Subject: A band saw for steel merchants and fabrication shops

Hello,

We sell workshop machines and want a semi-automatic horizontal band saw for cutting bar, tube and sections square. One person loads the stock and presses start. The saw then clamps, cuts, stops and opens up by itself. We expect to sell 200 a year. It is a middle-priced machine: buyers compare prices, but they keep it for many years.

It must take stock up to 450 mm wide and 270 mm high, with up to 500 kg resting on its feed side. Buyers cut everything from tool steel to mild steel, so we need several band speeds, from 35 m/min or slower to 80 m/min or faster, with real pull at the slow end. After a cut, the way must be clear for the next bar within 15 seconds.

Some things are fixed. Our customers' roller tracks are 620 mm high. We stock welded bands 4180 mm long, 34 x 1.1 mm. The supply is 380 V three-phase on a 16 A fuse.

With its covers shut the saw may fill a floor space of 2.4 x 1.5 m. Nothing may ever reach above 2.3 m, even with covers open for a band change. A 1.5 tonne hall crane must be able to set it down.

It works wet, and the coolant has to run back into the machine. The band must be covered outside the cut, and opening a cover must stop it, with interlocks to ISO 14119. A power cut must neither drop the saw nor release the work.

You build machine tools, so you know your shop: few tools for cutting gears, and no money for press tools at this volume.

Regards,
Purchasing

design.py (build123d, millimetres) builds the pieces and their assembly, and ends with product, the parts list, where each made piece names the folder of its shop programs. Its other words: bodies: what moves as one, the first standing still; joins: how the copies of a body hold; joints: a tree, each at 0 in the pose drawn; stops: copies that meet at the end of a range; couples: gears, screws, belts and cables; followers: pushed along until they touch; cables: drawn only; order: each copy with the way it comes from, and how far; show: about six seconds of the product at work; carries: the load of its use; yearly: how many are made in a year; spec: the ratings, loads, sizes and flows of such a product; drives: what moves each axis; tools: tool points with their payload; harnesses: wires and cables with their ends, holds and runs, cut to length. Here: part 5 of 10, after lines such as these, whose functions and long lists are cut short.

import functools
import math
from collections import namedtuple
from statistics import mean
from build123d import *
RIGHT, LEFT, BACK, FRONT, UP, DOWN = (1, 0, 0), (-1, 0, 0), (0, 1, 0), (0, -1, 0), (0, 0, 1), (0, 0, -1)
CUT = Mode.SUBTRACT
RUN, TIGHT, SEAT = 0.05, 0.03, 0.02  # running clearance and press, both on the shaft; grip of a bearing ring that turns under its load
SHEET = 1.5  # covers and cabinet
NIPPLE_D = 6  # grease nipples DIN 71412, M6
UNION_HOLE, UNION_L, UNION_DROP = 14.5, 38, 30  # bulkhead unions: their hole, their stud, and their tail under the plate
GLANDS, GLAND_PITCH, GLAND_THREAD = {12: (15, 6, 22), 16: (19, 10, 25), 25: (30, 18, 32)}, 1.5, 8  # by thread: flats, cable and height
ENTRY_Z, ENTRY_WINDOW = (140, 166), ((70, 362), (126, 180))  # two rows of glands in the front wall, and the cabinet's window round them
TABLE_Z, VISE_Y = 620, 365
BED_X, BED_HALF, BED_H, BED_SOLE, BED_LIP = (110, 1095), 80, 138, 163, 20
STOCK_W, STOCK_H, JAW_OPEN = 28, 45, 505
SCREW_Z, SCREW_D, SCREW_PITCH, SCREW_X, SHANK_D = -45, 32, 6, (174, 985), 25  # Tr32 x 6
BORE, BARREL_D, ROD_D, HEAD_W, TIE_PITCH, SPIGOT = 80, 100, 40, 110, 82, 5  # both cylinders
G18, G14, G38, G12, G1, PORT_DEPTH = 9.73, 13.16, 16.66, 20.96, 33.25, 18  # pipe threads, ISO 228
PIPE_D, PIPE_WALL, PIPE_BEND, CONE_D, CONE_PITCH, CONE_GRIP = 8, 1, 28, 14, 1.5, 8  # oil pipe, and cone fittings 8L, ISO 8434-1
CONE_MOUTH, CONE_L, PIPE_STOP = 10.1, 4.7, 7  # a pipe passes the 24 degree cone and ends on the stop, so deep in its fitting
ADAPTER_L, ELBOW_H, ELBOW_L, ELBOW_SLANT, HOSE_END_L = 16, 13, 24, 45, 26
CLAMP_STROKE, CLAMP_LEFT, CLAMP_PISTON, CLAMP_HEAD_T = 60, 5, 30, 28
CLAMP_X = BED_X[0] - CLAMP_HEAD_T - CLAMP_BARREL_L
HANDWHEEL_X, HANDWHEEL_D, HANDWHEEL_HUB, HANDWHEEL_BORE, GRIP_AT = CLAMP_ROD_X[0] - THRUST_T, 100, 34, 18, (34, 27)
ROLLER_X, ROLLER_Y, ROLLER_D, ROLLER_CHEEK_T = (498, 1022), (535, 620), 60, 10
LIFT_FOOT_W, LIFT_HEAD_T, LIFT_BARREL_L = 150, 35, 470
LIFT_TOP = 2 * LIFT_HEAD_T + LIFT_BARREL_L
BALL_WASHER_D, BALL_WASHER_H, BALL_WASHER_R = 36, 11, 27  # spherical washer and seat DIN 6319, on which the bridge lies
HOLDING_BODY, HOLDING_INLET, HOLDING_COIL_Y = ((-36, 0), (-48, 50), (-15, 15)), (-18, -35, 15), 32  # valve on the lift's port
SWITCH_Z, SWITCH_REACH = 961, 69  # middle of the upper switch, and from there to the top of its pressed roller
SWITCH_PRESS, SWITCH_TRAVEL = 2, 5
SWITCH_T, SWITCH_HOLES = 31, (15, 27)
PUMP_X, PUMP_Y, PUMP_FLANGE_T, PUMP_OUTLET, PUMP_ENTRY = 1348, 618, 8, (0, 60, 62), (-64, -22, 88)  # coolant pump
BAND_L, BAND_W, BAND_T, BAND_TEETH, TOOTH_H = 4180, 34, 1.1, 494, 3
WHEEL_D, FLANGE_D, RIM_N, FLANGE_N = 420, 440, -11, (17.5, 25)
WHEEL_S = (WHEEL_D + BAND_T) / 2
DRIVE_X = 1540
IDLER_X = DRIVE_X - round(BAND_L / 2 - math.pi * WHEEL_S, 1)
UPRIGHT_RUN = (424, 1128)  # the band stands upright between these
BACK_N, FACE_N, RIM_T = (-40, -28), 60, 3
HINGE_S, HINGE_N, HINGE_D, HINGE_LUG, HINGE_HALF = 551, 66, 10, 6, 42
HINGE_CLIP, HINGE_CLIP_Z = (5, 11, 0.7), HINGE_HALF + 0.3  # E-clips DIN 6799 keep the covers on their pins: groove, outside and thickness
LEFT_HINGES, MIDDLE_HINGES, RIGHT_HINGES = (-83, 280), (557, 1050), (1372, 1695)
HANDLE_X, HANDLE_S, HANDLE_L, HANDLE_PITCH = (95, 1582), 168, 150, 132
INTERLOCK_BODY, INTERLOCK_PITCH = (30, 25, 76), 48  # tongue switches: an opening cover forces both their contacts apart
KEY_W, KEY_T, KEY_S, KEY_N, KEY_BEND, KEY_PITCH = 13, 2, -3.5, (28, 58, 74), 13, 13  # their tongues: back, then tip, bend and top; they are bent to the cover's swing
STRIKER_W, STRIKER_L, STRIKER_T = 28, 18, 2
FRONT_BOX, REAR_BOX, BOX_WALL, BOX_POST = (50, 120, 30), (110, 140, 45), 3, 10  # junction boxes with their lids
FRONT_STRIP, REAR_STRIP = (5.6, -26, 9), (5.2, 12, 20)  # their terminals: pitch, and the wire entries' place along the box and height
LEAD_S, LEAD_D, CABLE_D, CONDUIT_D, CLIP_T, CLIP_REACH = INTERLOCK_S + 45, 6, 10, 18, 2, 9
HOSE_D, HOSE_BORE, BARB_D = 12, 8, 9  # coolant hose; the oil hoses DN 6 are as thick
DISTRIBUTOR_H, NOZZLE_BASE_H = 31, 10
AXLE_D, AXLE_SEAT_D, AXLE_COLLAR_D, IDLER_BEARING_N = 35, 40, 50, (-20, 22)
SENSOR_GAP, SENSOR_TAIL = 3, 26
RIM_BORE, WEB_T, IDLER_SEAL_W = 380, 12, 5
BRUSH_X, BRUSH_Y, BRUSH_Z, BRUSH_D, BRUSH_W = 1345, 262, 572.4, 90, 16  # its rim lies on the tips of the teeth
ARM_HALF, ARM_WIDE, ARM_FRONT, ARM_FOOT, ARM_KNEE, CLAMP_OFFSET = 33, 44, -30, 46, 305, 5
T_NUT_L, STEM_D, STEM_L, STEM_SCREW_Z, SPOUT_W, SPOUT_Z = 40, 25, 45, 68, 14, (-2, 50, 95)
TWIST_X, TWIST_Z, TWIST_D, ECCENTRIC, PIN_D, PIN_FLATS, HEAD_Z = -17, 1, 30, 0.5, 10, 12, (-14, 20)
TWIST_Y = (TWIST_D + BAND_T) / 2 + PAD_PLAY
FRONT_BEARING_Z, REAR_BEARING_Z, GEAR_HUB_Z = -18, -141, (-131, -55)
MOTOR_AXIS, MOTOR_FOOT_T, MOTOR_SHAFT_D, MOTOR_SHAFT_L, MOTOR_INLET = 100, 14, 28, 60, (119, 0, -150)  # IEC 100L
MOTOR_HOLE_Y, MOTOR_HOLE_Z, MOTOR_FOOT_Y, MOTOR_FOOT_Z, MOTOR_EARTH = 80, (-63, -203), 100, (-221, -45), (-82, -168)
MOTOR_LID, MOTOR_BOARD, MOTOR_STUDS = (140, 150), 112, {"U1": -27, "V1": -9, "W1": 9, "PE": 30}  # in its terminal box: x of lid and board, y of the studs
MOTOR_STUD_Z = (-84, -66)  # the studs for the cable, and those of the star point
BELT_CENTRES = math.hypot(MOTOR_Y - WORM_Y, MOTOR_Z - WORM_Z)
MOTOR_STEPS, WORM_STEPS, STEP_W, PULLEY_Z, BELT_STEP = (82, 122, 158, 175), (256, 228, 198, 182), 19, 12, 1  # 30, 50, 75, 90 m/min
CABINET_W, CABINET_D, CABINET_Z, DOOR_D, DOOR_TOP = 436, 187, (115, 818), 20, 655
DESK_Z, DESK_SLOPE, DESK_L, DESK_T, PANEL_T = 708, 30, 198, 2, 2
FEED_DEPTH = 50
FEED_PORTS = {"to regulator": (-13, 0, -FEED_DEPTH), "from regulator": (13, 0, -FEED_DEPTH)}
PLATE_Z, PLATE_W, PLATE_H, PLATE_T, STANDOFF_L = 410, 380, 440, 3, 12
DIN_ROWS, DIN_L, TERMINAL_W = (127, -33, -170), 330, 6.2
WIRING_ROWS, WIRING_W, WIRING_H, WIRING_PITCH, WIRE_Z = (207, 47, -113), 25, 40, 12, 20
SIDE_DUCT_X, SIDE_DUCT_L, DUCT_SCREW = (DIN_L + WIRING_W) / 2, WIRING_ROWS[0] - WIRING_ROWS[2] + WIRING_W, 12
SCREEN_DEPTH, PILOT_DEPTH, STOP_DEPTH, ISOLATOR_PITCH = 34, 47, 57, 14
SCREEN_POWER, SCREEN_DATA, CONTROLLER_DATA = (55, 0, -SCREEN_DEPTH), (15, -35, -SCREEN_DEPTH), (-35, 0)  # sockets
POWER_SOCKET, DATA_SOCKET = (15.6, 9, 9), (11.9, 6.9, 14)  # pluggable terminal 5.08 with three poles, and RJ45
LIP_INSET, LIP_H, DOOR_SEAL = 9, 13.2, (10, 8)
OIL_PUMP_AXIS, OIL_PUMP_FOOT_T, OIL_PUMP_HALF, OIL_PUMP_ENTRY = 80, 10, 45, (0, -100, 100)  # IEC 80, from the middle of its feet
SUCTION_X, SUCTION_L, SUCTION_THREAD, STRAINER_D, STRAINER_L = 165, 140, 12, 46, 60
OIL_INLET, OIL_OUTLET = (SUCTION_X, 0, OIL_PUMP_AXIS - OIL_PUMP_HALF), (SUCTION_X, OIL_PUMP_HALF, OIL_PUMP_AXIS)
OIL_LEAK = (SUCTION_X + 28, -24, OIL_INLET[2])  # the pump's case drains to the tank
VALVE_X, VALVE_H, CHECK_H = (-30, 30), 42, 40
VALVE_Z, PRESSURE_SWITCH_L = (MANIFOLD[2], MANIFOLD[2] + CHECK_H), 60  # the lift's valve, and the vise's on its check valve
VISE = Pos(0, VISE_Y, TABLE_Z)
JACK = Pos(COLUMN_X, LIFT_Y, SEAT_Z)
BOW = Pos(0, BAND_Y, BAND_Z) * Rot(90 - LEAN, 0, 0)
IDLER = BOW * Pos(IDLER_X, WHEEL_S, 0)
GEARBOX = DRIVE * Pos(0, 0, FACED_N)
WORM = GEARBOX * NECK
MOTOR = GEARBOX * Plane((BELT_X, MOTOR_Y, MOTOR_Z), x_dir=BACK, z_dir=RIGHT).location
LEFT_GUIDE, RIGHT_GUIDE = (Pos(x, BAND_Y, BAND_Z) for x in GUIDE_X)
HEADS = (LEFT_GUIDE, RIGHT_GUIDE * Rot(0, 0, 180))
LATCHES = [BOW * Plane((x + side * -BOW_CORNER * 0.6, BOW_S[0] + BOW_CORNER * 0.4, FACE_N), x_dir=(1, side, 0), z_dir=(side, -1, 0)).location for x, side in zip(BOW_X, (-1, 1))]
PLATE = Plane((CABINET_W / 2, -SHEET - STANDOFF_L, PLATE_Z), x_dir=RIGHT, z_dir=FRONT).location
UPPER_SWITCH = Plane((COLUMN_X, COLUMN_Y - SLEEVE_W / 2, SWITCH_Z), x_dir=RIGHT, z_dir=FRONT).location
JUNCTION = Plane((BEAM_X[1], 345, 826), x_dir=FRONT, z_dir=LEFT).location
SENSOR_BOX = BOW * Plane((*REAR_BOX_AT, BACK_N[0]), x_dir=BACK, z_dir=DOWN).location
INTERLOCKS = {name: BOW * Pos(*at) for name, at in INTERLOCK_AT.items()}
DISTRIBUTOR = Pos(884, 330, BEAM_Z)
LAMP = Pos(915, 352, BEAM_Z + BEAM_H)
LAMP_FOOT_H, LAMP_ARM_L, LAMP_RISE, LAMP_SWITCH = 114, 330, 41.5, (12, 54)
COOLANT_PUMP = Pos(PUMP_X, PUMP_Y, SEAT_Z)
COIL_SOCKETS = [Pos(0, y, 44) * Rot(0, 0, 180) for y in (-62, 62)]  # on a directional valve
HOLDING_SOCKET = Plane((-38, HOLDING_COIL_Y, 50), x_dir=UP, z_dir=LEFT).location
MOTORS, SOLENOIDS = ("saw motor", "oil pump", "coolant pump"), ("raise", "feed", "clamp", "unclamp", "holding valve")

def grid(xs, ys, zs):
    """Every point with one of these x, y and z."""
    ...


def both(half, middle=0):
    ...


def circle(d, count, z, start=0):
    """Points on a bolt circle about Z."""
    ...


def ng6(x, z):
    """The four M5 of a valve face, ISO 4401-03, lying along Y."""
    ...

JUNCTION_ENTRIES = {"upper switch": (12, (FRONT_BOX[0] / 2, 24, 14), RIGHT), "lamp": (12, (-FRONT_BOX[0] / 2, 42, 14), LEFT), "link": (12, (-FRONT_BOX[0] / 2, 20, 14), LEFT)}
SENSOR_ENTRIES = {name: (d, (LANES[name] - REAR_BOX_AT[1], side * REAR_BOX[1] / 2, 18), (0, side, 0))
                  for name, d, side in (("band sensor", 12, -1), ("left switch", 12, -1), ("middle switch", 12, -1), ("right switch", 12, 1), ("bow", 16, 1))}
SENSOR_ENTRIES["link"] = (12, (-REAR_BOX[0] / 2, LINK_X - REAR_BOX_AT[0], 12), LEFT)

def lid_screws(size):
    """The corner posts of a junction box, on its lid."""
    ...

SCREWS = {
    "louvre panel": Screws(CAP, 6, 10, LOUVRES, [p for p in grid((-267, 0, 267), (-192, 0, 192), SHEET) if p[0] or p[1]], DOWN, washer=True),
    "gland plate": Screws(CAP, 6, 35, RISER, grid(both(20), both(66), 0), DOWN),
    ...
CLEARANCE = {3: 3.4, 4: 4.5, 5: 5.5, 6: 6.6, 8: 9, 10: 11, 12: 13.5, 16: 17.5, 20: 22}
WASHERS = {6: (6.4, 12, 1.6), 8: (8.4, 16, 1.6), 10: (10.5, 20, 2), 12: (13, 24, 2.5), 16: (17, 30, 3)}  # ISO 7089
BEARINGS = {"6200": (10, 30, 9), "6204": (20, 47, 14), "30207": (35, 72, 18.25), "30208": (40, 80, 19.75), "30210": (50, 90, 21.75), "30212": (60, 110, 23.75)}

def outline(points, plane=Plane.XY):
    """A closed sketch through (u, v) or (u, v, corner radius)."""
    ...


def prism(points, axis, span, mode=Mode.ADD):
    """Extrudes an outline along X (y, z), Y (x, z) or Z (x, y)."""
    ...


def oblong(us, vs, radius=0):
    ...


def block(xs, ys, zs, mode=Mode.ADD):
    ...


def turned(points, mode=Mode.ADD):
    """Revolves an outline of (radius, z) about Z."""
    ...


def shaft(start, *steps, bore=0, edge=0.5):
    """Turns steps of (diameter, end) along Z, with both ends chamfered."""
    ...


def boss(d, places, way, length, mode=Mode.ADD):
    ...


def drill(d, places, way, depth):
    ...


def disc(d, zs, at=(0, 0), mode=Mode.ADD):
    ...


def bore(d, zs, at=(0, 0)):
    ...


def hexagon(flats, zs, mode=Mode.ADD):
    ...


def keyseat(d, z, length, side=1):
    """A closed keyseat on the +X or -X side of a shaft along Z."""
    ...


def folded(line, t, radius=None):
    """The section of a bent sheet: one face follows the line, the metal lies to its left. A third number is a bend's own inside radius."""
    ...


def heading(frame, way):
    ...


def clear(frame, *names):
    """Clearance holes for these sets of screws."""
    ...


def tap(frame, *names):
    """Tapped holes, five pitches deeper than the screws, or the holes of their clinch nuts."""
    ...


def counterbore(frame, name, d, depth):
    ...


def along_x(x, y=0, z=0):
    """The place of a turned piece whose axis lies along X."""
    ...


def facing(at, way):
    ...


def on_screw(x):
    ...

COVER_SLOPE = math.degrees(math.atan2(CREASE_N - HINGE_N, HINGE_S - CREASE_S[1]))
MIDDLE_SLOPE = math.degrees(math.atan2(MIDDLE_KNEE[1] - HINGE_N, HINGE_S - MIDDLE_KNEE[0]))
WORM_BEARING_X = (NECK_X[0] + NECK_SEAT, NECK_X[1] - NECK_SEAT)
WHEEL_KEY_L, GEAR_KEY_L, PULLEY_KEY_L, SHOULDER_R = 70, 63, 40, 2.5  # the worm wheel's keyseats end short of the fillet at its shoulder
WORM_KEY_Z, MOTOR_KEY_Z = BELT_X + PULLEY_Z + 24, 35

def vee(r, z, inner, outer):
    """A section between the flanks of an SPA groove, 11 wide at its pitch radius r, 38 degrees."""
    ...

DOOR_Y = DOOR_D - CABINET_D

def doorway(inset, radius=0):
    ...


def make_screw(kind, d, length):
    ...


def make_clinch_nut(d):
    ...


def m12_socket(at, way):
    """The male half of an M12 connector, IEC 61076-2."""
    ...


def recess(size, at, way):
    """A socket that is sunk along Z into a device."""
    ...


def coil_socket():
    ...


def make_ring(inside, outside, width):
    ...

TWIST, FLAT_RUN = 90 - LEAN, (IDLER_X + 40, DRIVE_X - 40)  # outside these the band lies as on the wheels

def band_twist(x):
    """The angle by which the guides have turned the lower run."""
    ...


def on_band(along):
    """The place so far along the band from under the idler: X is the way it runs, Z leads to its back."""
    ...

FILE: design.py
def make_band():
    """The loop as it lies on the wheels."""
    ns, pitch = both(BAND_W / 2), BAND_L / BAND_TEETH
    section = lambda x: Pos(x, 0) * Rot(band_twist(x), 0, 0) * outline(oblong(both(BAND_T / 2), ns), Plane.YZ).face()
    with BuildPart() as gullet:
        prism([(0, ns[0] - 0.2), (0.5, ns[0] + TOOTH_H), (pitch - 0.1, ns[0] - 0.2)], "Y", both(2 * BAND_T))
    with BuildPart() as piece:
        with BuildSketch(Plane.XY.offset(ns[0])), Locations(((IDLER_X + DRIVE_X) / 2, WHEEL_S)):
            SlotCenterToCenter(DRIVE_X - IDLER_X, WHEEL_D + 2 * BAND_T)
            SlotCenterToCenter(DRIVE_X - IDLER_X, WHEEL_D, mode=CUT)
        extrude(amount=BAND_W)
        block(FLAT_RUN, both(5), ns, CUT)
        for start, end in ((FLAT_RUN[0], UPRIGHT_RUN[0]), (UPRIGHT_RUN[1], FLAT_RUN[1])):
            xs = [start + (end - start) * k / 6 for k in range(7)]
            add([Solid.extrude_linear_with_rotation(section(a), (a, 0, 0), (b - a, 0, 0), band_twist(b) - band_twist(a)) for a, b in zip(xs, xs[1:])])
        extrude(section(UPRIGHT_RUN[0]), UPRIGHT_RUN[1] - UPRIGHT_RUN[0], dir=RIGHT)
        with Locations(*[on_band(k * pitch + 2) for k in range(BAND_TEETH)]):
            add(gullet.part, mode=CUT)
    return piece.part


def make_v_belt():
    big, small, z = WORM_STEPS[BELT_STEP] / 2, MOTOR_STEPS[BELT_STEP] / 2, PULLEY_Z + (BELT_STEP + 0.5) * STEP_W
    lean = math.degrees(math.asin((big - small) / BELT_CENTRES))
    section = lambda r, x, angle: outline(vee(r, z, -7.5, 2.5), Plane(Pos(x, 0, 0) * Rot(0, 0, angle) * Plane.XZ.location))
    with BuildPart() as piece:
        revolve(section(big, 0, 90 - lean), Axis.Z, 180 + 2 * lean)
        for side in (-1, 1):
            extrude(section(big, 0, side * (90 - lean)), BELT_CENTRES * math.cos(math.radians(lean)), dir=heading(Rot(0, 0, -side * lean), RIGHT))
        revolve(section(small, BELT_CENTRES, lean - 90), Axis((BELT_CENTRES, 0, 0), UP), 180 - 2 * lean)
    return piece.part


def make_saw_motor():
    """IEC 100L, B3: shaft shoulder on z = 0, feet toward -X."""
    with BuildPart() as piece:
        turned([(0, -2), (50, -2), (88, -22, 8), (88, -235), (97, -235), (97, -320, 20), (0, -320)])
        with Locations((0, 0, -132)), PolarLocations(91, 17, -120, 255):
            Box(14, 3, 190)
        for side in (-1, 1):
            block((-MOTOR_AXIS, MOTOR_FOOT_T - MOTOR_AXIS), (side * 45, side * MOTOR_FOOT_Y), MOTOR_FOOT_Z)
            block((-MOTOR_AXIS, -55), (side * 45, side * 60), MOTOR_FOOT_Z)
        prism(oblong((-MOTOR_AXIS, MOTOR_EARTH[0] + 11), both(11, MOTOR_EARTH[1]), 4), "Y", (50, MOTOR_FOOT_Y))  # earth boss
        prism(oblong(both(52), (-150, -46), 8), "X", (80, MOTOR_LID[0]))
        prism(oblong(both(44), (-140, -54), 16), "X", (100, MOTOR_LID[0]), CUT)
        prism(oblong(both(38), (-92, -58), 4), "X", (100, MOTOR_BOARD))  # terminal board
        boss(5, grid(MOTOR_BOARD, list(MOTOR_STUDS.values()), MOTOR_STUD_Z)[:-1], RIGHT, 12)
        tap(MOTOR, "motor lid")
        drill(25, [MOTOR_INLET], UP, 10)
        with Locations((0, 0, -320)), PolarLocations(48, 16):
            Box(46, 7, 8, mode=CUT)  # air inlets of the fan's cowl
        bore(35, (-60, 0))
        drill(12, grid(-MOTOR_AXIS, both(MOTOR_HOLE_Y), MOTOR_HOLE_Z), RIGHT, MOTOR_FOOT_T)
        tap(MOTOR, "motor earth")
    return piece.part


def make_motor_lid():
    with BuildPart() as piece:
        prism(oblong(both(54), (-152, -44), 10), "X", MOTOR_LID)
        clear(MOTOR, "motor lid")
        counterbore(MOTOR, "motor lid", 8, 3)
    return piece.part


def make_saw_motor_shaft():
    with BuildPart() as piece:
        shaft(-60, (35 - RUN, 0), (MOTOR_SHAFT_D, MOTOR_SHAFT_L))
        keyseat(MOTOR_SHAFT_D, MOTOR_KEY_Z, PULLEY_KEY_L)
        tap(MOTOR, "motor pulley")
    return piece.part


def make_plug(d, flats, high, cap=0):
    """A threaded plug, with its sealing face on z = 0."""
    with BuildPart() as piece:
        disc(d, (-min(d, 10), 0))
        hexagon(flats, (0, high))
        if cap:
            turned([(0, high), (0.3 * flats, high), (0.3 * flats, high + cap / 3), (0.45 * flats, high + cap / 3), (0.45 * flats, high + cap, flats / 6), (0, high + cap)])
    return piece.part


def make_angle_nipple():
    """Its head leans toward +X."""
    with BuildPart() as head:
        turned([(0, 0), (2.4, 0), (2.4, 11), (3.25, 11), (3.25, 16, 1.5), (0, 16)])
    with BuildPart() as piece:
        disc(NIPPLE_D, (-6, 0))
        prism([p[:2] for p in circle(9 / math.cos(math.pi / 6), 6, 0, 30)], "Z", (0, 11))
        with Locations(Pos(0, 0, 7) * Rot(0, 45, 0)):
            add(head.part)
    return piece.part


def cone_seat(mouth):
    """The cone and the pipe's stop in a fitting that ends at this place."""
    r = PIPE_D / 2 + RUN
    section = outline([(0, 0), (CONE_MOUTH / 2, 0), (r, -CONE_L), (r, -PIPE_STOP), (0, -PIPE_STOP)], Plane(mouth * Plane.XZ.location))
    revolve(section, Axis(mouth.position, heading(mouth, UP)), mode=CUT)


def elbow_tail(angle):
    """The end of an elbow's cone thread."""
    return Pos(0, 0, ELBOW_H) * Rot(0, angle, 0) * Pos(0, 0, ELBOW_L)


def make_elbow(angle):
    """G1/4 stud on z = 0, cone thread turned toward +X."""
    way = heading(elbow_tail(angle), UP)
    with BuildPart() as piece:
        disc(G14, (-11, 0))
        hexagon(19, (0, 5))
        disc(17, (5, 22))
        boss(CONE_D, [(0, 0, ELBOW_H)], way, ELBOW_L)
        bore(6, (-11, ELBOW_H + 2))
        drill(5, [(0, 0, ELBOW_H)], way, ELBOW_L)
        cone_seat(elbow_tail(angle))
    return piece.part


def make_adapter():
    """G1/4 stud below z = 0, cone thread above."""
    with BuildPart() as piece:
        shaft(-10, (G14, 0), (CONE_D, ADAPTER_L))
        hexagon(19, (0, 6))
        bore(6, (-10, ADAPTER_L))
        cone_seat(Pos(0, 0, ADAPTER_L))
    return piece.part


def make_union():
    """Its shoulder seals against a plate's underside on z = 0; its tail points along X."""
    with BuildPart() as piece:
        shaft(-UNION_DROP - 9, (17, 0), (CONE_D, UNION_L))
        hexagon(19, (-6, 0))
        boss(CONE_D, [(0, 0, -UNION_DROP)], RIGHT, ELBOW_L)
        bore(6, (-UNION_DROP - 3, UNION_L))
        drill(5.5, [(0, 0, -UNION_DROP)], RIGHT, ELBOW_L)
        cone_seat(Pos(0, 0, UNION_L))
        cone_seat(along_x(ELBOW_L, 0, -UNION_DROP))
    return piece.part


def make_pipe_nut():
    """It holds its pipe by a cutting ring, against a cone thread's end on z = 0."""
    with BuildPart() as piece:
        hexagon(17, (-CONE_GRIP, 7))
        bore(CONE_D, (-CONE_GRIP, 0))
        bore(PIPE_D, (0, 7))
    return piece.part


def make_drain_cock():
    with BuildPart() as piece:
        shaft(-10, (G38, 0), (BARB_D, 40))
        hexagon(22, (0, 24))
        prism(oblong(both(3), (2, 22), 2), "Y", (10, 24))  # its handle
        bore(6, (24, 40))
    return piece.part


def make_hose_tail(d, flats):
    """Stud below z = 0, barb above."""
    with BuildPart() as piece:
        shaft(-8, (d, 0), (BARB_D, 22))
        hexagon(flats, (0, 6))
        bore(6, (-8, 22))
    return piece.part


def make_hose_end():
    """A swivel nut on a cone thread that ends at z = 0; above it the nipple, and the sleeve that is crimped on the hose."""
    with BuildPart() as piece:
        hexagon(17, (-CONE_GRIP, 5))
        shaft(4, (9, 7), (HOSE_D + 3, HOSE_END_L))
        bore(CONE_D, (-CONE_GRIP, 0))
        turned(oblong((3.5, HOSE_D / 2 - 0.2), (9, HOSE_END_L)), CUT)
        bore(5.5, (0, HOSE_END_L))
    return piece.part


def make_ball_washer(upper):
    """The convex washer on z = 0, or the seat that rocks on it."""
    with BuildPart() as piece:
        turned(oblong((11.6 if upper else 10.5, BALL_WASHER_D / 2), (3.5 * upper, BALL_WASHER_H)))
        with Locations((0, 0, 8.5 - BALL_WASHER_R)):
            Sphere(BALL_WASHER_R, mode=CUT if upper else Mode.INTERSECT)
    return piece.part


def make_hose(start, end, bulge):
    """A hose between two barbs 16 long, each given by its root."""
    mouths = [place * Pos(0, 0, 17) for place in (Location(), start.inverse() * end)]
    ends, ways = [mouth.position for mouth in mouths], [Vector(heading(mouth, UP)) for mouth in mouths]
    with BuildPart() as piece:
        with BuildLine() as path:
            Line(ends[0] - 16 * ways[0], ends[0])
            Bezier(ends[0], ends[0] + bulge * ways[0], ends[1] + bulge * ways[1], ends[1])
            Line(ends[1], ends[1] - 16 * ways[1])
        with BuildSketch(Plane.XY.offset(1)):
            Circle(HOSE_D / 2)
            Circle(HOSE_BORE / 2, mode=CUT)
        sweep(path=path.wire())
    return piece.part


def make_handwheel():
    r = HANDWHEEL_D / 2
    with BuildPart() as piece:
        turned([(HANDWHEEL_BORE / 2, 0), (18, 0), (18, -22), (r - 10, -27), (r - 10, -22), (r, -22, 4), (r, -44, 4), (r - 10, -44), (r - 12, -35), (HANDWHEEL_BORE / 2, -35)])
        boss(10, [(*GRIP_AT, -40)], DOWN, 20)
        drill(6, [(-20, 0, -9.9)], RIGHT, 40)
    return piece.part


def make_handwheel_grip():
    with BuildPart() as piece:
        turned([(5, -48), (8, -48), (9, -94, 4), (0, -94), (0, -60), (5, -60)])
    return piece.part


def make_stock():
    with BuildPart() as piece:
        block((0, STOCK_W), (-BED_HALF, ROLLER_Y[1] - VISE_Y + 20), (0, STOCK_H))
    return piece.part


def make_hinge_half(length, pin, lug, clipped=False):
    """One half of a weld-on hinge along Z, with its weld lug toward +X. A clipped pin passes right through its socket."""
    zs, tip = (-length, 0) if pin else (0.1, length), length + 3 if clipped else length - 8
    groove, _, thick = HINGE_CLIP
    with BuildPart() as piece:
        shaft(zs[0], (HINGE_D, zs[1]), edge=1)
        block((0, HINGE_LUG), lug, (zs[0] + 1, zs[1] - 1))
        if pin:
            disc(6 - 2 * RUN, (0, tip))
        else:
            bore(6, (0, tip + 2))
        if pin and clipped:
            turned(oblong((groove / 2, HINGE_D / 2), (HINGE_CLIP_Z, HINGE_CLIP_Z + thick + RUN)), CUT)
    return piece.part


def make_hinge_clip():
    """It is open toward +X."""
    groove, outside, thick = HINGE_CLIP
    with BuildPart() as piece:
        disc(outside, (0, thick))
        bore(groove, (0, thick))
        prism([(0, -2.05), (2.5, -2.05), (outside / 2, -3.5), (outside / 2, 3.5), (2.5, 2.05), (0, 2.05)], "Z", (0, thick), CUT)
    return piece.part


def make_handle():
    half = HANDLE_L / 2 - 12
    with BuildPart() as piece:
        prism([(-half - 12, 0), (-half - 6, 37, 20), (half + 6, 37, 20), (half + 12, 0), (half - 12, 0), (half - 14, 25, 10), (14 - half, 25, 10), (12 - half, 0)], "Y", both(12))
        fillet([e for face in piece.faces().filter_by(Axis.Y) for e in face.edges() if e.center().Z > 1], 4)
        drill(6, grid(both(HANDLE_PITCH / 2), 0, 0), UP, 12)
    return piece.part


LATCH_PIVOT = (0, -16, 7)


def make_latch_base():
    with BuildPart() as piece:
        prism(oblong(both(13), (-36, -8), 3), "Z", (0, 2))
        for side in (-1, 1):
            prism(oblong(both(6, LATCH_PIVOT[1]), (0, 12), 2), "X", (side * 10, side * 13))
        boss(4, [(-10, *LATCH_PIVOT[1:])], RIGHT, 20)
        clear(LATCHES[0], "left latch")
    return piece.part


def make_latch_lever():
    with BuildPart() as piece:
        prism([(-9.9, LATCH_PIVOT[1]), (9.9, LATCH_PIVOT[1]), (9.9, 18, 6), (-9.9, 18, 6)], "Z", (5, 10))
        boss(9, [(-9.9, *LATCH_PIVOT[1:])], RIGHT, 19.8)
        drill(4.1, [(-10, *LATCH_PIVOT[1:])], RIGHT, 20)
        prism(oblong(both(5), (-4, 11.6), 3), "Z", (5, 10), CUT)
    return piece.part


def make_interlock():
    width, deep, high = INTERLOCK_BODY
    with BuildPart() as piece:
        prism(oblong(both(INTERLOCK_PITCH / 2 + 7), both(deep / 2), 4), "Z", (0, 4))
        for inset, zs in ((0, (0, high - 26)), (0.6, (high - 26, high - 25)), (0, (high - 25, high))):  # body, seam and head
            prism(oblong(both(width / 2 - inset), both(deep / 2 - inset), 3), "Z", zs)
        block(both(KEY_W / 2 + 1.5), both(4.5), (KEY_N[0] - 2 - BACK_N[1], high), CUT)
        clear(INTERLOCKS["left"] * Pos(0, 0, BACK_N[1]), "interlocks")
    return piece.part


def make_switch_tongue():
    tip, bend, top = KEY_N
    with BuildPart() as piece:
        prism(folded([(KEY_S + (bend - tip) * math.tan(math.radians(KEY_BEND)), tip), (KEY_S, bend - 1), (KEY_S, top)], KEY_T), "X", both(KEY_W / 2))
        prism(oblong(both(STRIKER_W / 2), (bend, top), 3), "Y", (KEY_S - KEY_T, KEY_S))
        block(both(KEY_W / 2 - 3), both(KEY_W), (tip + 3, tip + 11), CUT)  # takes the switch's cam along
        clear(INTERLOCKS["left"], "left tongue")
    return piece.part


def make_limit_switch():
    with BuildPart() as piece:
        prism(oblong(both(21), both(33), 4), "Z", (0, SWITCH_T))
        prism([(-9, -32), (9, -32), (9, -21), (20, -21), (20, 21), (9, 21), (9, 32), (-9, 32), (-9, 21), (-20, 21), (-20, -21), (-9, -21)], "Z", (SWITCH_T, SWITCH_T + 7))
        drill(12, [(0, 33, 15)], FRONT, 1)
        drill(16, [(0, -33, 16)], BACK, 8)
        clear(UPPER_SWITCH, "upper switch")
    return piece.part


def make_switch_head():
    with BuildPart() as piece:
        prism(oblong(both(16), (33, 48), 3), "Z", (1, SWITCH_T))
        drill(12, [(0, 48, 15)], FRONT, 15)
    return piece.part


def make_switch_gland():
    with BuildPart() as piece:
        turned([(LEAD_D / 2, -8), (8, -8), (8, 0), (10, 0), (10, 20, 6), (LEAD_D / 2, 20)])
        hexagon(22, (0, 11))
        bore(LEAD_D, (0, 11))
    return piece.part


def make_switch_plunger():
    with BuildPart() as piece:
        boss(12 - RUN, [(0, 32 + SWITCH_TRAVEL, 15)], BACK, 22)
        disc(18, (11, 19), (0, SWITCH_REACH + SWITCH_PRESS - 9))
    return piece.part


def junction_box(size, entries, frame, feet, lid):
    """An open box with a post in each corner for the lid's screws."""
    (width, length, high), rim = size, size[2] - BOX_WALL
    prism(oblong(both(width / 2), both(length / 2), 3), "Z", (0, rim))
    for across, along in ((BOX_WALL, BOX_POST), (BOX_POST, BOX_WALL)):
        block(both(width / 2 - across), both(length / 2 - along), (BOX_WALL, high), CUT)
    for d, at, way in entries.values():
        boss(d + 5, [at], -Vector(way), GLAND_THREAD)
        drill(d, [at], -Vector(way), GLAND_THREAD)
    clear(frame, feet)
    tap(frame, lid)


def make_junction_box():
    pitch, y, z = FRONT_STRIP
    with BuildPart() as piece:
        junction_box(FRONT_BOX, JUNCTION_ENTRIES, JUNCTION, "junction box", "junction lid")
        block(both(pitch * len(FRONT_CLAMPS) / 2), (y - 16, y), (BOX_WALL, z + 5))  # lever terminals
        drill(3, FRONT_CLAMPS.values(), FRONT, 8)
    return piece.part


def make_sensor_box():
    pitch, y, z = REAR_STRIP
    with BuildPart() as piece:
        junction_box(REAR_BOX, SENSOR_ENTRIES, SENSOR_BOX, "sensor box", "sensor lid")
        block(both(pitch * len(REAR_POLES) / 2), both(y), (BOX_WALL, z + 10))
        drill(3.5, grid(REAR_POLES, both(y / 2), z + 10), DOWN, 4)
        for side in (-1, 1):
            drill(3, grid(REAR_POLES, side * y, z), (0, -side, 0), 8)
    return piece.part


def make_box_lid(size):
    width, length, high = size
    with BuildPart() as piece:
        prism(oblong(both(width / 2), both(length / 2), 3), "Z", (high - BOX_WALL, high))
        drill(CLEARANCE[4], lid_screws(size), DOWN, BOX_WALL)
    return piece.part


def make_band_sensor():
    with BuildPart() as piece:
        shaft(-SENSOR_TAIL, (18, -BACK_N[0] - WEB_T / 2 - SENSOR_GAP))
        m12_socket((0, 0, -SENSOR_TAIL), DOWN)
    return piece.part


def make_brush():  # its wires reach into the gullets; they are drawn as a solid that ends at the tips of the teeth
    with BuildPart() as piece:
        turned([(8, 0.2), (14, 0.2), (14, 8), (18, 8), (18, 11), (BRUSH_D / 2, 9, 2), (BRUSH_D / 2, BRUSH_W + 9, 2), (18, BRUSH_W + 7), (18, BRUSH_W + 10.2), (8, BRUSH_W + 10.2)])
        with Locations((0, 0, BRUSH_W + 9)), PolarLocations(34, 36):
            Box(26, 1, 7, mode=CUT)
    return piece.part


NOZZLE_PATH = [(0, 0, -22), (0, -8, -70), (3, -48, -113), (27, -66, -153), (62, -70, -206), (87, -70, -230)]
NOZZLE_AIM, NOZZLE_ASIDE = (22, -6, -24), 135
NOZZLE_END = facing(NOZZLE_PATH[-1], NOZZLE_AIM) * Pos(0, 0, -2)


def make_nozzle_base():
    with BuildPart() as piece:
        disc(G18, (0, 8))
        hexagon(14, (-NOZZLE_BASE_H, 0))
        bore(6, (-NOZZLE_BASE_H, 8))
        bore(10 + RUN, (-NOZZLE_BASE_H, -4))
    return piece.part


def make_nozzle_hose():
    """A chain of ball-jointed links; it swivels in its base."""
    path = Edge.make_spline([Vector(p) for p in NOZZLE_PATH], [Vector(DOWN), Vector(NOZZLE_AIM).normalized()])
    count = 17
    spots = [path.position_at(k / count) for k in range(count + 1)]
    with BuildPart() as link:
        turned([(3.4, -2), (4.5, -2), (8.5, 11), (6.5, 16), (2.8, 16)])
    with BuildPart() as piece:
        turned([(2.8, -4), (5, -4), (5, -NOZZLE_BASE_H), (7, -NOZZLE_BASE_H), (7, NOZZLE_PATH[0][2]), (2.8, NOZZLE_PATH[0][2])])
        with Locations(*[Plane(a, z_dir=b - a) for a, b in zip(spots, spots[1:])]):
            add(link.part)
        with Locations(NOZZLE_END):
            Cylinder(12, 6, align=(Align.CENTER, Align.CENTER, Align.MIN), mode=CUT)
    return piece.part


def make_nozzle_tip():
    with BuildPart() as piece:
        turned([(3, 0), (7, 0), (8.5, 10, 3), (3.5, 34), (2.2, 34)])
    return piece.part


def make_tap():
    with BuildPart() as piece:
        shaft(-28, (BARB_D, -12), (14, 12), (BARB_D, 28))
        boss(10, [(-12, 0, 0)], RIGHT, 24)
        boss(4, [(-22, 0, 0)], RIGHT, 10)
        prism(oblong((11, 27), both(11), 6), "Y", both(2))
        bore(5, (-28, 28))
    return piece.part


def make_lamp_foot():
    with BuildPart() as piece:
        prism(oblong(both(33), both(33), 4), "Z", (0, 5))
        loft([outline(oblong(both(half), both(half)), Plane.XY.offset(z)) for half, z in ((29, 5), (16, 66))])
        counterbore(LAMP, "lamp", 11, 60)
        disc(20, (66, LAMP_FOOT_H - 23))
        block(both(9), (0, 10), (LAMP_FOOT_H - 26, LAMP_FOOT_H))
        boss(42, [(0, 0, LAMP_FOOT_H)], BACK, 20)
        boss(16, [(0, 0, LAMP_FOOT_H)], FRONT, 22)
        drill(14, [(LAMP_SWITCH[0], 0, LAMP_SWITCH[1])], RIGHT, 20)
        clear(LAMP, "lamp")
    return piece.part


def make_lamp_switch():
    with BuildPart() as piece:
        shaft(0, (14, 10), (17, 23), edge=2)
    return piece.part


def make_knuckle_screw():
    with BuildPart() as piece:
        shaft(0, (19, 3))
        hexagon(6, (1, 3), CUT)
    return piece.part


def make_lamp_arm():
    with BuildPart() as piece:
        boss(42, grid(0, 0, (0, LAMP_ARM_L)), FRONT, 22)
        boss(15, [(0, -11, 0)], UP, LAMP_ARM_L)
        boss(20, grid(0, -11, (0, LAMP_ARM_L - 48)), UP, 48)
        drill(16 + RUN, grid(0, 0, (0, LAMP_ARM_L)), FRONT, 22)
    return piece.part


LAMP_MIDDLE, LAMP_AIM = Vector(-34, 4, 82), Vector(-0.47, -0.76, -0.45)
LAMP_CAN = Plane(LAMP_MIDDLE, x_dir=LAMP_AIM.cross(LAMP_MIDDLE).cross(LAMP_AIM), z_dir=LAMP_AIM).location


def make_lamp_bezel():
    with BuildPart() as piece:
        turned([(34, 38), (46, 38), (46, 54, 3), (35, 54), (34, 50)])
        prism([(45, 48), (54, 44), (60, -6), (76, -2), (76, -14), (56, -44), (45, -44)], "Y", both(8))  # grip
    return piece.part


def make_lamp_lens():
    with BuildPart() as piece:
        disc(68, (46, 49))
    return piece.part


def make_lamp_head():
    with BuildPart() as can:
        turned([(0, -55), (41, -55, 10), (43, 38), (33, 38), (24, 14, 20), (7, 8), (7, 26, 5), (0, 26)])
        with Locations((0, 0, -4)), PolarLocations(42, 10):
            Box(6, 6, 80)
    with BuildPart() as piece:
        boss(42, [(0, 0, 0)], BACK, 20)
        boss(16, [(0, 0, 0)], FRONT, 22)
        boss(18, [(0, 10, 0)], (LAMP_MIDDLE.X, 0, LAMP_MIDDLE.Z), 56)
        with Locations(LAMP_CAN):
            add(can.part)
    return piece.part


def make_coolant_pump():
    """Motor and terminal box over the flange; stem and impeller housing hang in the sump."""
    with BuildPart() as piece:
        prism(oblong(both(56), both(56), 10), "Z", (0, PUMP_FLANGE_T))
        turned([(0, -340), (16, -340), (16, -350), (45, -350), (45, -315), (22, -300), (22, -20), (45, -10), (45, PUMP_FLANGE_T), (48, 20), (48, 118), (50, 118), (50, 140, 12), (0, 140)])
        prism(oblong(both(-PUMP_ENTRY[1]), both(27, PUMP_ENTRY[2]), 4), "X", (PUMP_ENTRY[0] - 12, -40))
        boss(26, [PUMP_OUTLET], FRONT, 20)
        drill(G38, [PUMP_OUTLET], FRONT, 12)
        m12_socket(PUMP_ENTRY, FRONT)
        clear(COOLANT_PUMP, "coolant pump")
    return piece.part

def make_pump_unit():
    """IEC 80 motor with its vane pump; feet on z = 0."""
    axis = along_x(0, 0, OIL_PUMP_AXIS)
    with BuildPart() as motor:
        turned([(0, -125), (77, -125, 14), (77, -70), (68, -70), (68, 110, 6), (60, 110), (60, 130), (0, 130)])
        with Locations((0, 0, 20)), PolarLocations(71, 11, -20, 242):
            Box(10, 3, 160)
        with Locations((0, 0, -125)), PolarLocations(38, 12):
            Box(36, 6, 8, mode=CUT)  # air inlets of the fan's cowl
    with BuildPart() as piece:
        with Locations(axis):
            add(motor.part)
        prism(oblong(both(OIL_PUMP_HALF), both(OIL_PUMP_HALF, OIL_PUMP_AXIS), 12), "X", (130, 205))
        for side in (-1, 1):
            block(both(65), (side * 30, side * 77), (0, OIL_PUMP_FOOT_T))
            block(both(65), (side * 30, side * 45), (0, 30))
        prism(oblong(both(40), (75, 130), 6), "Y", (OIL_PUMP_ENTRY[1], -45))
        m12_socket(OIL_PUMP_ENTRY, FRONT)
        drill(G12, [OIL_INLET], UP, PORT_DEPTH)
        drill(G14, [OIL_LEAK], UP, PORT_DEPTH)
        drill(G14, [OIL_OUTLET], FRONT, PORT_DEPTH)
        drill(10, SCREWS["pump motor"].places, DOWN, OIL_PUMP_FOOT_T)
    return piece.part


def make_barrel_nipple(d, way_d):
    with BuildPart() as piece:
        shaft(-SUCTION_L, (d, 0), bore=way_d)
    return piece.part


def make_strainer():
    """A pleated mesh between two caps; its mouth lies on z = 0."""
    with BuildPart() as piece:
        shaft(-STRAINER_L, (STRAINER_D, -10))
        with Locations((0, 0, -STRAINER_L / 2 - 5)), PolarLocations(STRAINER_D / 2, 20):
            Box(8, 3, STRAINER_L - 20, mode=CUT)
        hexagon(30, (-10, 0))
        bore(G12, (5 - STRAINER_L, 0))
    return piece.part


def make_valve():
    socket = coil_socket()
    with BuildPart() as piece:
        block(both(23), both(34), (0, VALVE_H))
        for side in (-1, 1):
            boss(40, [(0, side * 34, 22)], (0, side, 0), 62)
        with Locations(*COIL_SOCKETS):
            add(socket)
        drill(3, [place.position for place in COIL_SOCKETS], DOWN, 9)
        drill(CLEARANCE[5], ng6(0, 0), UP, VALVE_H)
    return piece.part


def make_check_valve():
    with BuildPart() as piece:
        block(both(23), both(40), (0, CHECK_H))
        drill(CLEARANCE[5], ng6(0, 0), UP, CHECK_H)
    return piece.part


def make_holding_valve():
    """A seat valve, shut without current; a hollow bolt holds it on the cylinder's port at x = 0."""
    (back, _), _, (_, top) = HOLDING_BODY
    socket = coil_socket()
    with BuildPart() as piece:
        block(*HOLDING_BODY)
        boss(G14, [(0, 0, 0)], RIGHT, 11)
        prism([p[:2] for p in circle(22, 6, 0)], "X", (back - 7, back))
        for d, high in ((22, 64), (34, 56)):
            disc(d, (top, top + high), (back / 2, HOLDING_COIL_Y))  # coil and its nut
        with Locations(HOLDING_SOCKET):
            add(socket)
        drill(3, [HOLDING_SOCKET.position], RIGHT, 9)
        drill(G14, [HOLDING_INLET], DOWN, PORT_DEPTH)
        drill(6, [(0, 0, 0)], RIGHT, 11)
    return piece.part


def make_pressure_switch():
    with BuildPart() as piece:
        add(make_plug(G14, 24, 15))
        shaft(15, (28, PRESSURE_SWITCH_L), edge=2)
        m12_socket((0, 0, PRESSURE_SWITCH_L), UP)
    return piece.part


def make_relief_valve():
    with BuildPart() as piece:
        add(make_plug(19.05, 24, 25, 25))
        disc(12.7 - RUN, (-27, 0))
    return piece.part


def make_gauge():
    with BuildPart() as piece:
        disc(G14, (-10, 0))
        hexagon(17, (0, 12))
        shaft(12, (63, 40), edge=2)
    return piece.part


NECK_L, DISPLAY = 12, (both(68), both(44))
SCREEN_CLIPS = [Rot(0, 0, turn) * Pos(x, 61.9, -PANEL_T) for turn in (0, 180) for x in both(55)]


def panel_device(bezel, high, deep, neck=22):
    """Bezel above z = 0, threaded neck through the sheet, body behind it."""
    shaft(-deep, (neck - 2, -NECK_L), (neck, 0), (bezel, high))


def make_ring_nut(d, flats):
    with BuildPart() as piece:
        hexagon(flats, (0, 5))
        bore(d, (0, 5))
    return piece.part


def make_touchscreen():
    with BuildPart() as piece:
        prism(oblong(both(93), both(68), 4), "Z", (0, 5))
        block(both(76), both(52), (4, 5), CUT)
        block(*DISPLAY, (2, 5), CUT)
        block(both(86.9), both(61.9), (-SCREEN_DEPTH, 0))
        recess(POWER_SOCKET, SCREEN_POWER, UP)
        recess(DATA_SOCKET, SCREEN_DATA, UP)
        for x, y, _ in grid(both(55), both(61.9), 0):
            block(both(6, x), both(4, y), (-20, -16), CUT)
    return piece.part


def make_screen_glass():
    with BuildPart() as piece:
        block(*DISPLAY, (2, 3.5))
    return piece.part


def make_screen_clip():
    with BuildPart() as piece:
        prism([(-4, PANEL_T - 20), (8, PANEL_T - 20), (8, -6), (0, -6), (0, PANEL_T - 16), (-4, PANEL_T - 16)], "X", both(6))
        disc(4, (-26, 0), (0, 4.5))
    return piece.part


def make_pilot_light():
    with BuildPart() as piece:
        panel_device(30, 4, PILOT_DEPTH)
        turned([(0, 4), (14, 4), (14, 14, 5), (0, 14)])
    return piece.part


def make_stop_switch():
    with BuildPart() as piece:
        shaft(-STOP_DEPTH, (20, -NECK_L), (22, 1.5), (29, 16))
        bore(16, (0, 16))
    return piece.part


def make_stop_button():
    with BuildPart() as piece:
        turned([(0, 4), (8 - RUN, 4), (8 - RUN, 21), (15, 21), (15, 14), (17, 14), (17, 28), (20, 29), (20, 36, 3), (0, 37)])
    return piece.part


def make_feed_valve():
    with BuildPart() as piece:
        shaft(-FEED_DEPTH, (50, -PANEL_T), (22, 5))
        drill(G14, FEED_PORTS.values(), UP, PORT_DEPTH)
        bore(10, (-10, 5))
    return piece.part


def make_feed_dial():
    """Its hub is the valve's panel nut."""
    with BuildPart() as piece:
        shaft(0, (56, 2), (30, 5), bore=22)
        with Locations((0, 0, 2)), PolarLocations(25.5, 11, -45, 297):
            Box(4, 0.8, 0.6, mode=CUT)
    return piece.part


def make_feed_knob():
    with BuildPart() as piece:
        turned([(0, -10), (5 - RUN, -10), (5 - RUN, 5.2), (16, 5.2), (16, 2.2), (23, 2.2), (23, 6), (20, 8), (19, 30, 2), (0, 30)])
        with Locations((0, 0, 21)), PolarLocations(20.5, 18):
            Cylinder(2, 22, mode=CUT)
    return piece.part


def make_isolator():
    with BuildPart() as piece:
        panel_device(40, 4, 20)
        prism(oblong(both(26), both(26), 4), "Z", (0, 24))
        prism(oblong(both(33), both(33), 4), "Z", (24, 34))
        disc(60, (34, 48))
        bore(12, (24, 48))
    return piece.part


def make_isolator_block():
    with BuildPart() as piece:
        prism(oblong(both(24), both(25), 4), "Z", (-62, -NECK_L))
        bore(20, (-20, -NECK_L))
        for side in (-1, 1):
            drill(5, ISOLATOR_CLAMPS[side], (0, -side, 0), 8)
            drill(6, [(x, side * 18, -62) for x, _, _ in ISOLATOR_CLAMPS[side]], UP, 4)  # clamp screws
    return piece.part


def make_isolator_knob():
    with BuildPart() as piece:
        shaft(24, (12 - RUN, 48.2), (50, 53))
        prism(oblong(both(7), both(27), 5), "Z", (53, 68))
    return piece.part


def make_gland(d):
    flats, cable, high = GLANDS[d]
    neck, cap = 0.4 * flats, 0.56 * flats
    with BuildPart() as piece:
        disc(d, (-GLAND_THREAD, 0))
        hexagon(flats, (0, 3.5))
        turned([(0, 3.5), (neck, 3.5), (neck, 5.5), (cap, 5.5), (cap, high - 6), (cable / 2 + 2.6, high), (0, high)])
        bore(cable, (-GLAND_THREAD, high))
    return piece.part


def make_lock_barrel():
    with BuildPart() as piece:
        panel_device(28, 5, 19.5, neck=19)
        bore(12, (-20, 5))
    return piece.part


def make_lock_plug():
    with BuildPart() as piece:
        shaft(-DOOR_D - 3, (16, -19.6), (12 - RUN, 5.1), (16, 7))
        block(both(4), both(4), (-DOOR_D - 6, -DOOR_D - 3))
        block(both(1), both(4), (0, 7), CUT)
    return piece.part


def make_lock_cam():
    face, zs = -DOOR_D - 3, (-DOOR_D - 6, -DOOR_D - 3)
    with BuildPart() as piece:
        prism(oblong((-9, 14), both(9), 2), "Z", zs)
        prism(folded([(19, face - 4), (3, face), (-3, face), (-19, face - 4)], 3), "X", (12, 44))  # its wings draw the door in
        block(both(4), both(4), zs, CUT)
    return piece.part


def make_din_rail():
    with BuildPart() as piece:
        prism([(-17.5, 7.5), (-12.5, 7.5), (-12.5, 1), (12.5, 1), (12.5, 7.5), (17.5, 7.5), (17.5, 6.5), (13.5, 6.5), (13.5, 0), (-13.5, 0), (-13.5, 6.5), (-17.5, 6.5)], "X", both(DIN_L / 2))
        clear(PLATE * Pos(0, DIN_ROWS[0], PLATE_T), "din rails")
    return piece.part


def wiring_duct(length):
    block(both(length / 2), both(WIRING_W / 2), (0, WIRING_H))
    block(both(length / 2), both(WIRING_W / 2 - SHEET), (SHEET, WIRING_H - SHEET), CUT)
    with Locations((0, 0, WIRE_Z + 1)), GridLocations(WIRING_PITCH, 0, DIN_L // WIRING_PITCH, 1):
        Box(9, WIRING_W, 30, mode=CUT)
    for x in both(length / 2 - DUCT_SCREW):
        bore(CLEARANCE[4], (0, SHEET), (x, 0))
        bore(12, (SHEET, WIRING_H), (x, 0))


def make_wiring_duct():
    with BuildPart() as piece:
        wiring_duct(DIN_L)
    return piece.part


def make_side_duct():  # its fingers are broken out where the three rows' ducts meet it
    with BuildPart() as piece:
        wiring_duct(SIDE_DUCT_L)
        for row in WIRING_ROWS:
            block(both(WIRING_W / 2 + SHEET, row - WIRING_ROWS[1]), (0, WIRING_W), (SHEET, WIRING_H - SHEET), CUT)
    return piece.part


def make_door_seal():
    width, thick = DOOR_SEAL
    ys = (SHEET - CABINET_D, SHEET - CABINET_D + thick)
    with BuildPart() as piece:
        prism(doorway(LIP_INSET - width / 2, 4), "Y", ys)
        prism(doorway(LIP_INSET + width / 2), "Y", ys, CUT)
    return piece.part


# Cables that leave the cabinet, and what each core carries. Every core has a terminal of its own, in this order.
LIVE, ZERO = "+24V", "0V"
COVER_CORES = [f"covers {way} {channel}" for way in ("out", "back") for channel in (1, 2)]
FIELD = {
    **{name: (name, ZERO) for name in SOLENOIDS[:4]},
    "lower switch": (LIVE, "bow down"),
    "holding valve": ("holding valve", ZERO),
    "pressure switch": (LIVE, "clamped"),
    "bow": (LIVE, ZERO, "band running", "bow up", *COVER_CORES),
}
# Spare terminals part the motors' from those for 24 V
CORES = [(name, core) for name, cores in {**dict.fromkeys(MOTORS, ("U", "V", "W", "PE")), "spare": range(7), LIVE: (1, 2, 3), ZERO: (1, 2), **FIELD}.items() for core in cores]

# Devices on the rails: width, height, depth, row, places along it
EARTH_X, EARTH_TERMINALS, TERMINAL_ROW_W = -155, 4, TERMINAL_W * len(CORES)
TERMINAL_ROW_X = EARTH_X + (EARTH_TERMINALS - 0.5) * TERMINAL_W + TERMINAL_ROW_W / 2
DEVICES = {
    "Breaker": (54, 82, 70, 0, (-135,)),
    "Motor protector": (45, 90, 78, 0, (-83, -37, 9)),
    "Power supply": (70, 90, 110, 0, (73,)),
    "Safety relay": (45, 100, 110, 0, (139,)),
    "Contactor": (45, 78, 86, 1, (-140, -48, -2)),
    "Safety contactor": (45, 78, 86, 1, (-94,)),
    "Fuse terminals": (3 * TERMINAL_W, 58, 70, 1, (33,)),
    "Controller": (115, 90, 75, 1, (104,)),
    "Earth terminal": (6, 50, 42, 2, [EARTH_X + k * TERMINAL_W for k in range(EARTH_TERMINALS)]),
    "Terminal row": (TERMINAL_ROW_W, 50, 42, 2, (TERMINAL_ROW_X,)),
}
# Their terminals on the upper and the lower edge, from the left
CLAMPS = {name: (upper.split(), lower.split()) for name, (upper, lower) in {
    "Breaker": ("1 3 5", "2 4 6"),
    "Motor protector": ("1 3 5 13", "2 4 6 14"),
    "Power supply": ("L1 L2 PE", "+ - -2"),
    "Safety relay": ("A1 A2 13 23 Y32 S11 S12 S21 S22", "Y1 Y2 14 24 Y34 S31 S41 S32 S42"),
    "Contactor": ("1 3 5 21 A1", "2 4 6 22 A2"),
    "Safety contactor": ("1 3 5 21 A1", "2 4 6 22 A2"),
    "Fuse terminals": ("1 3 5", "2 4 6"),
    "Controller": ("L+ M FE 1M I0 I1 I2 I3 I4 I5 I6 I7", "C1 Q0 Q1 Q2 C2 Q3 Q4 Q5 Q6 Q7 C3 Q8"),
    "Earth terminal": ("PE", "PE'"),
    "Terminal row": tuple(" ".join(f"{k + 1}{mark}" for k in range(len(CORES))) for mark in ("", "'")),
}.items()}
TERMINALS = {name: len(upper) for name, (upper, _) in CLAMPS.items()}
ISOLATOR_CLAMPS = {side: grid((-ISOLATOR_PITCH, 0, ISOLATOR_PITCH), side * 25, -48) for side in (-1, 1)}  # the cord's below, the machine's above

# Terminals of the junction boxes. Bridged in the front one: 1, 4 and 6; 2 and 5; 3 and 7. In the rear one: 1 and 12; 2 and 13.
FRONT_CLAMPS = {k + 1: ((k - 3) * FRONT_STRIP[0], *FRONT_STRIP[1:]) for k in range(7)}
REAR_POLES = [(6.5 - k) * REAR_STRIP[0] for k in range(14)]


def pole_x(name, pole):
    return DEVICES[name][0] * ((pole + 0.5) / TERMINALS[name] - 0.5)


def field_poles(cable):
    return [pole for pole, (name, _) in enumerate(CORES) if name == cable]


def entry(d, x, row):
    return d, (round(CABINET_W / 2 + x), 0, ENTRY_Z[row % 2])


# Each cable leaves the cabinet through a gland under its terminals: thread and place
ENTRIES = {
    "earth": entry(12, DEVICES["Earth terminal"][4][-1], 1),
    **{name: entry(16 if name in (*MOTORS, "bow") else 12, TERMINAL_ROW_X + pole_x("Terminal row", mean(field_poles(name))), k) for k, name in enumerate([*MOTORS, *FIELD])},
}


def make_device(name):
    width, high, deep, _, _ = DEVICES[name]
    pitch = width / TERMINALS[name]
    clamp_d = min(0.7 * pitch, 7)
    with BuildPart() as piece:
        block(both(width / 2), both(high / 2), (3, 0.7 * deep))
        block(both(width / 2), both(high / 4), (3, deep))
        if name == "Terminal row":
            block((width / 2, width / 2 + TERMINAL_W), both(high / 2 - 3), (3, deep - 6))  # end clamp
        prism([(-17, 3), (-16.8, 6.5), (-17.5, 6.5), (-17.5, 7.5), (17.5, 7.5), (17.5, 6.5), (16.8, 6.5), (17, 3)], "X", both(width), CUT)  # 35 mm rail
        with Locations((0, 0, 0.7 * deep)), GridLocations(pitch, 0.75 * high, TERMINALS[name], 2):
            Cylinder(clamp_d / 2, 10, mode=CUT)
        for edge in (-1, 1):
            drill(clamp_d, grid([pole_x(name, pole) for pole in range(TERMINALS[name])], edge * high / 2, WIRE_Z), (0, -edge, 0), 10)
        if name == "Controller":
            recess(DATA_SOCKET, (*CONTROLLER_DATA, deep), DOWN)
        if name in ("Breaker", "Motor protector"):
            block(both(width / 2 - 8), (0, 8), (deep, deep + 8))  # toggle
    return piece.part


# ---------------------------------------------------------------- Assembly


def placed(piece, places):
    return [place * piece for place in places]


def fasteners(kind, d, length):
    return placed(make_screw(kind, d, length), [place for name, s in SCREWS.items() if s[:3] == (kind, d, length) for place in beyond_heads(name, -WASHERS[d][2] if s.washer else 0, outward=True)])


def washers(d):
    return placed(make_ring(*WASHERS[d]), [place for name, s in SCREWS.items() if s.washer and s.d == d for place in beyond_heads(name, 0, outward=True)])


def clinch_nuts(d):
    return placed(make_clinch_nut(d), [place for name, s in SCREWS.items() if s.clinch and s.d == d for place in beyond_heads(name, s.clinch)])


def beyond_heads(name, distance, outward=False):
    """Places along a set's shanks, for its nuts and bosses."""
    s = SCREWS[name]
    return [s.frame * facing(Vector(p) + Vector(s.way) * distance, Vector(s.way) * (-1 if outward else 1)) for p in s.places]


FLIP = Rot(180, 0, 0)
ROLLERS = [along_x(ROLLER_X[0], y, TABLE_Z - ROLLER_D / 2) for y in ROLLER_Y]
TWISTERS = [head * Pos(TWIST_X, y, 0) for head in HEADS for y in both(TWIST_Y)]
BEARING_PLACES = {
    "6204": [roller * end for roller in ROLLERS for end in (Pos(0, 0, 3), Pos(0, 0, ROLLER_X[1] - ROLLER_X[0] - 3) * FLIP)],
    "6200": [place * Pos(0, 0, TWIST_Z) for place in TWISTERS],
    "30207": [IDLER * Pos(0, 0, IDLER_BEARING_N[0]), IDLER * Pos(0, 0, IDLER_BEARING_N[1] + BEARINGS["30207"][2]) * FLIP],
    "30208": [WORM * Pos(0, 0, WORM_BEARING_X[0]) * FLIP, WORM * Pos(0, 0, WORM_BEARING_X[1])],
    "30210": [GEARBOX * Pos(0, 0, REAR_BEARING_Z) * FLIP],
    "30212": [GEARBOX * Pos(0, 0, FRONT_BEARING_Z - BEARINGS["30212"][2])],
}
CLAMP_HEADS = [on_screw(CLAMP_X - CLAMP_HEAD_T), on_screw(BED_X[0]) * Rot(0, 180, 0)]
LIFT_HEAD = JACK * Pos(0, 0, LIFT_TOP) * FLIP
BARREL_ENDS = [*[head * Pos(0, 0, CLAMP_HEAD_T) for head in CLAMP_HEADS], *[head * Pos(0, 0, LIFT_HEAD_T) for head in (JACK, LIFT_HEAD)]]
ELBOWS = [VISE * Plane((x, 0, SCREW_Z - HEAD_W / 2), x_dir=way, z_dir=DOWN).location for x, way in ((CLAMP_X - CLAMP_HEAD_T / 2, (-1, 1.5, 0)), (BED_X[0] - CLAMP_HEAD_T / 2, LEFT))]
HINGES = [(x, slope) for xs, slope in ((LEFT_HINGES, COVER_SLOPE), (MIDDLE_HINGES, MIDDLE_SLOPE), (RIGHT_HINGES, COVER_SLOPE)) for x in xs]
HINGE_PINS = [BOW * Plane((x, HINGE_S, HINGE_N), x_dir=DOWN, z_dir=RIGHT).location for x, _ in HINGES]
DOOR_AXIS = Pos(-HINGE_LUG, DOOR_Y, 0)
PAD_SIDES = [(head, side) for head in HEADS for side in (-1, 1)]
NOZZLE = DISTRIBUTOR * Pos(0, 0, -DISTRIBUTOR_H)
TAPS = [Pos(767, 330, 828) * Rot(0, 10, 0), LEFT_GUIDE * Pos(ARM_HALF + SPOUT_W / 2, 48, 232) * FLIP * Rot(0, 0, -100)]
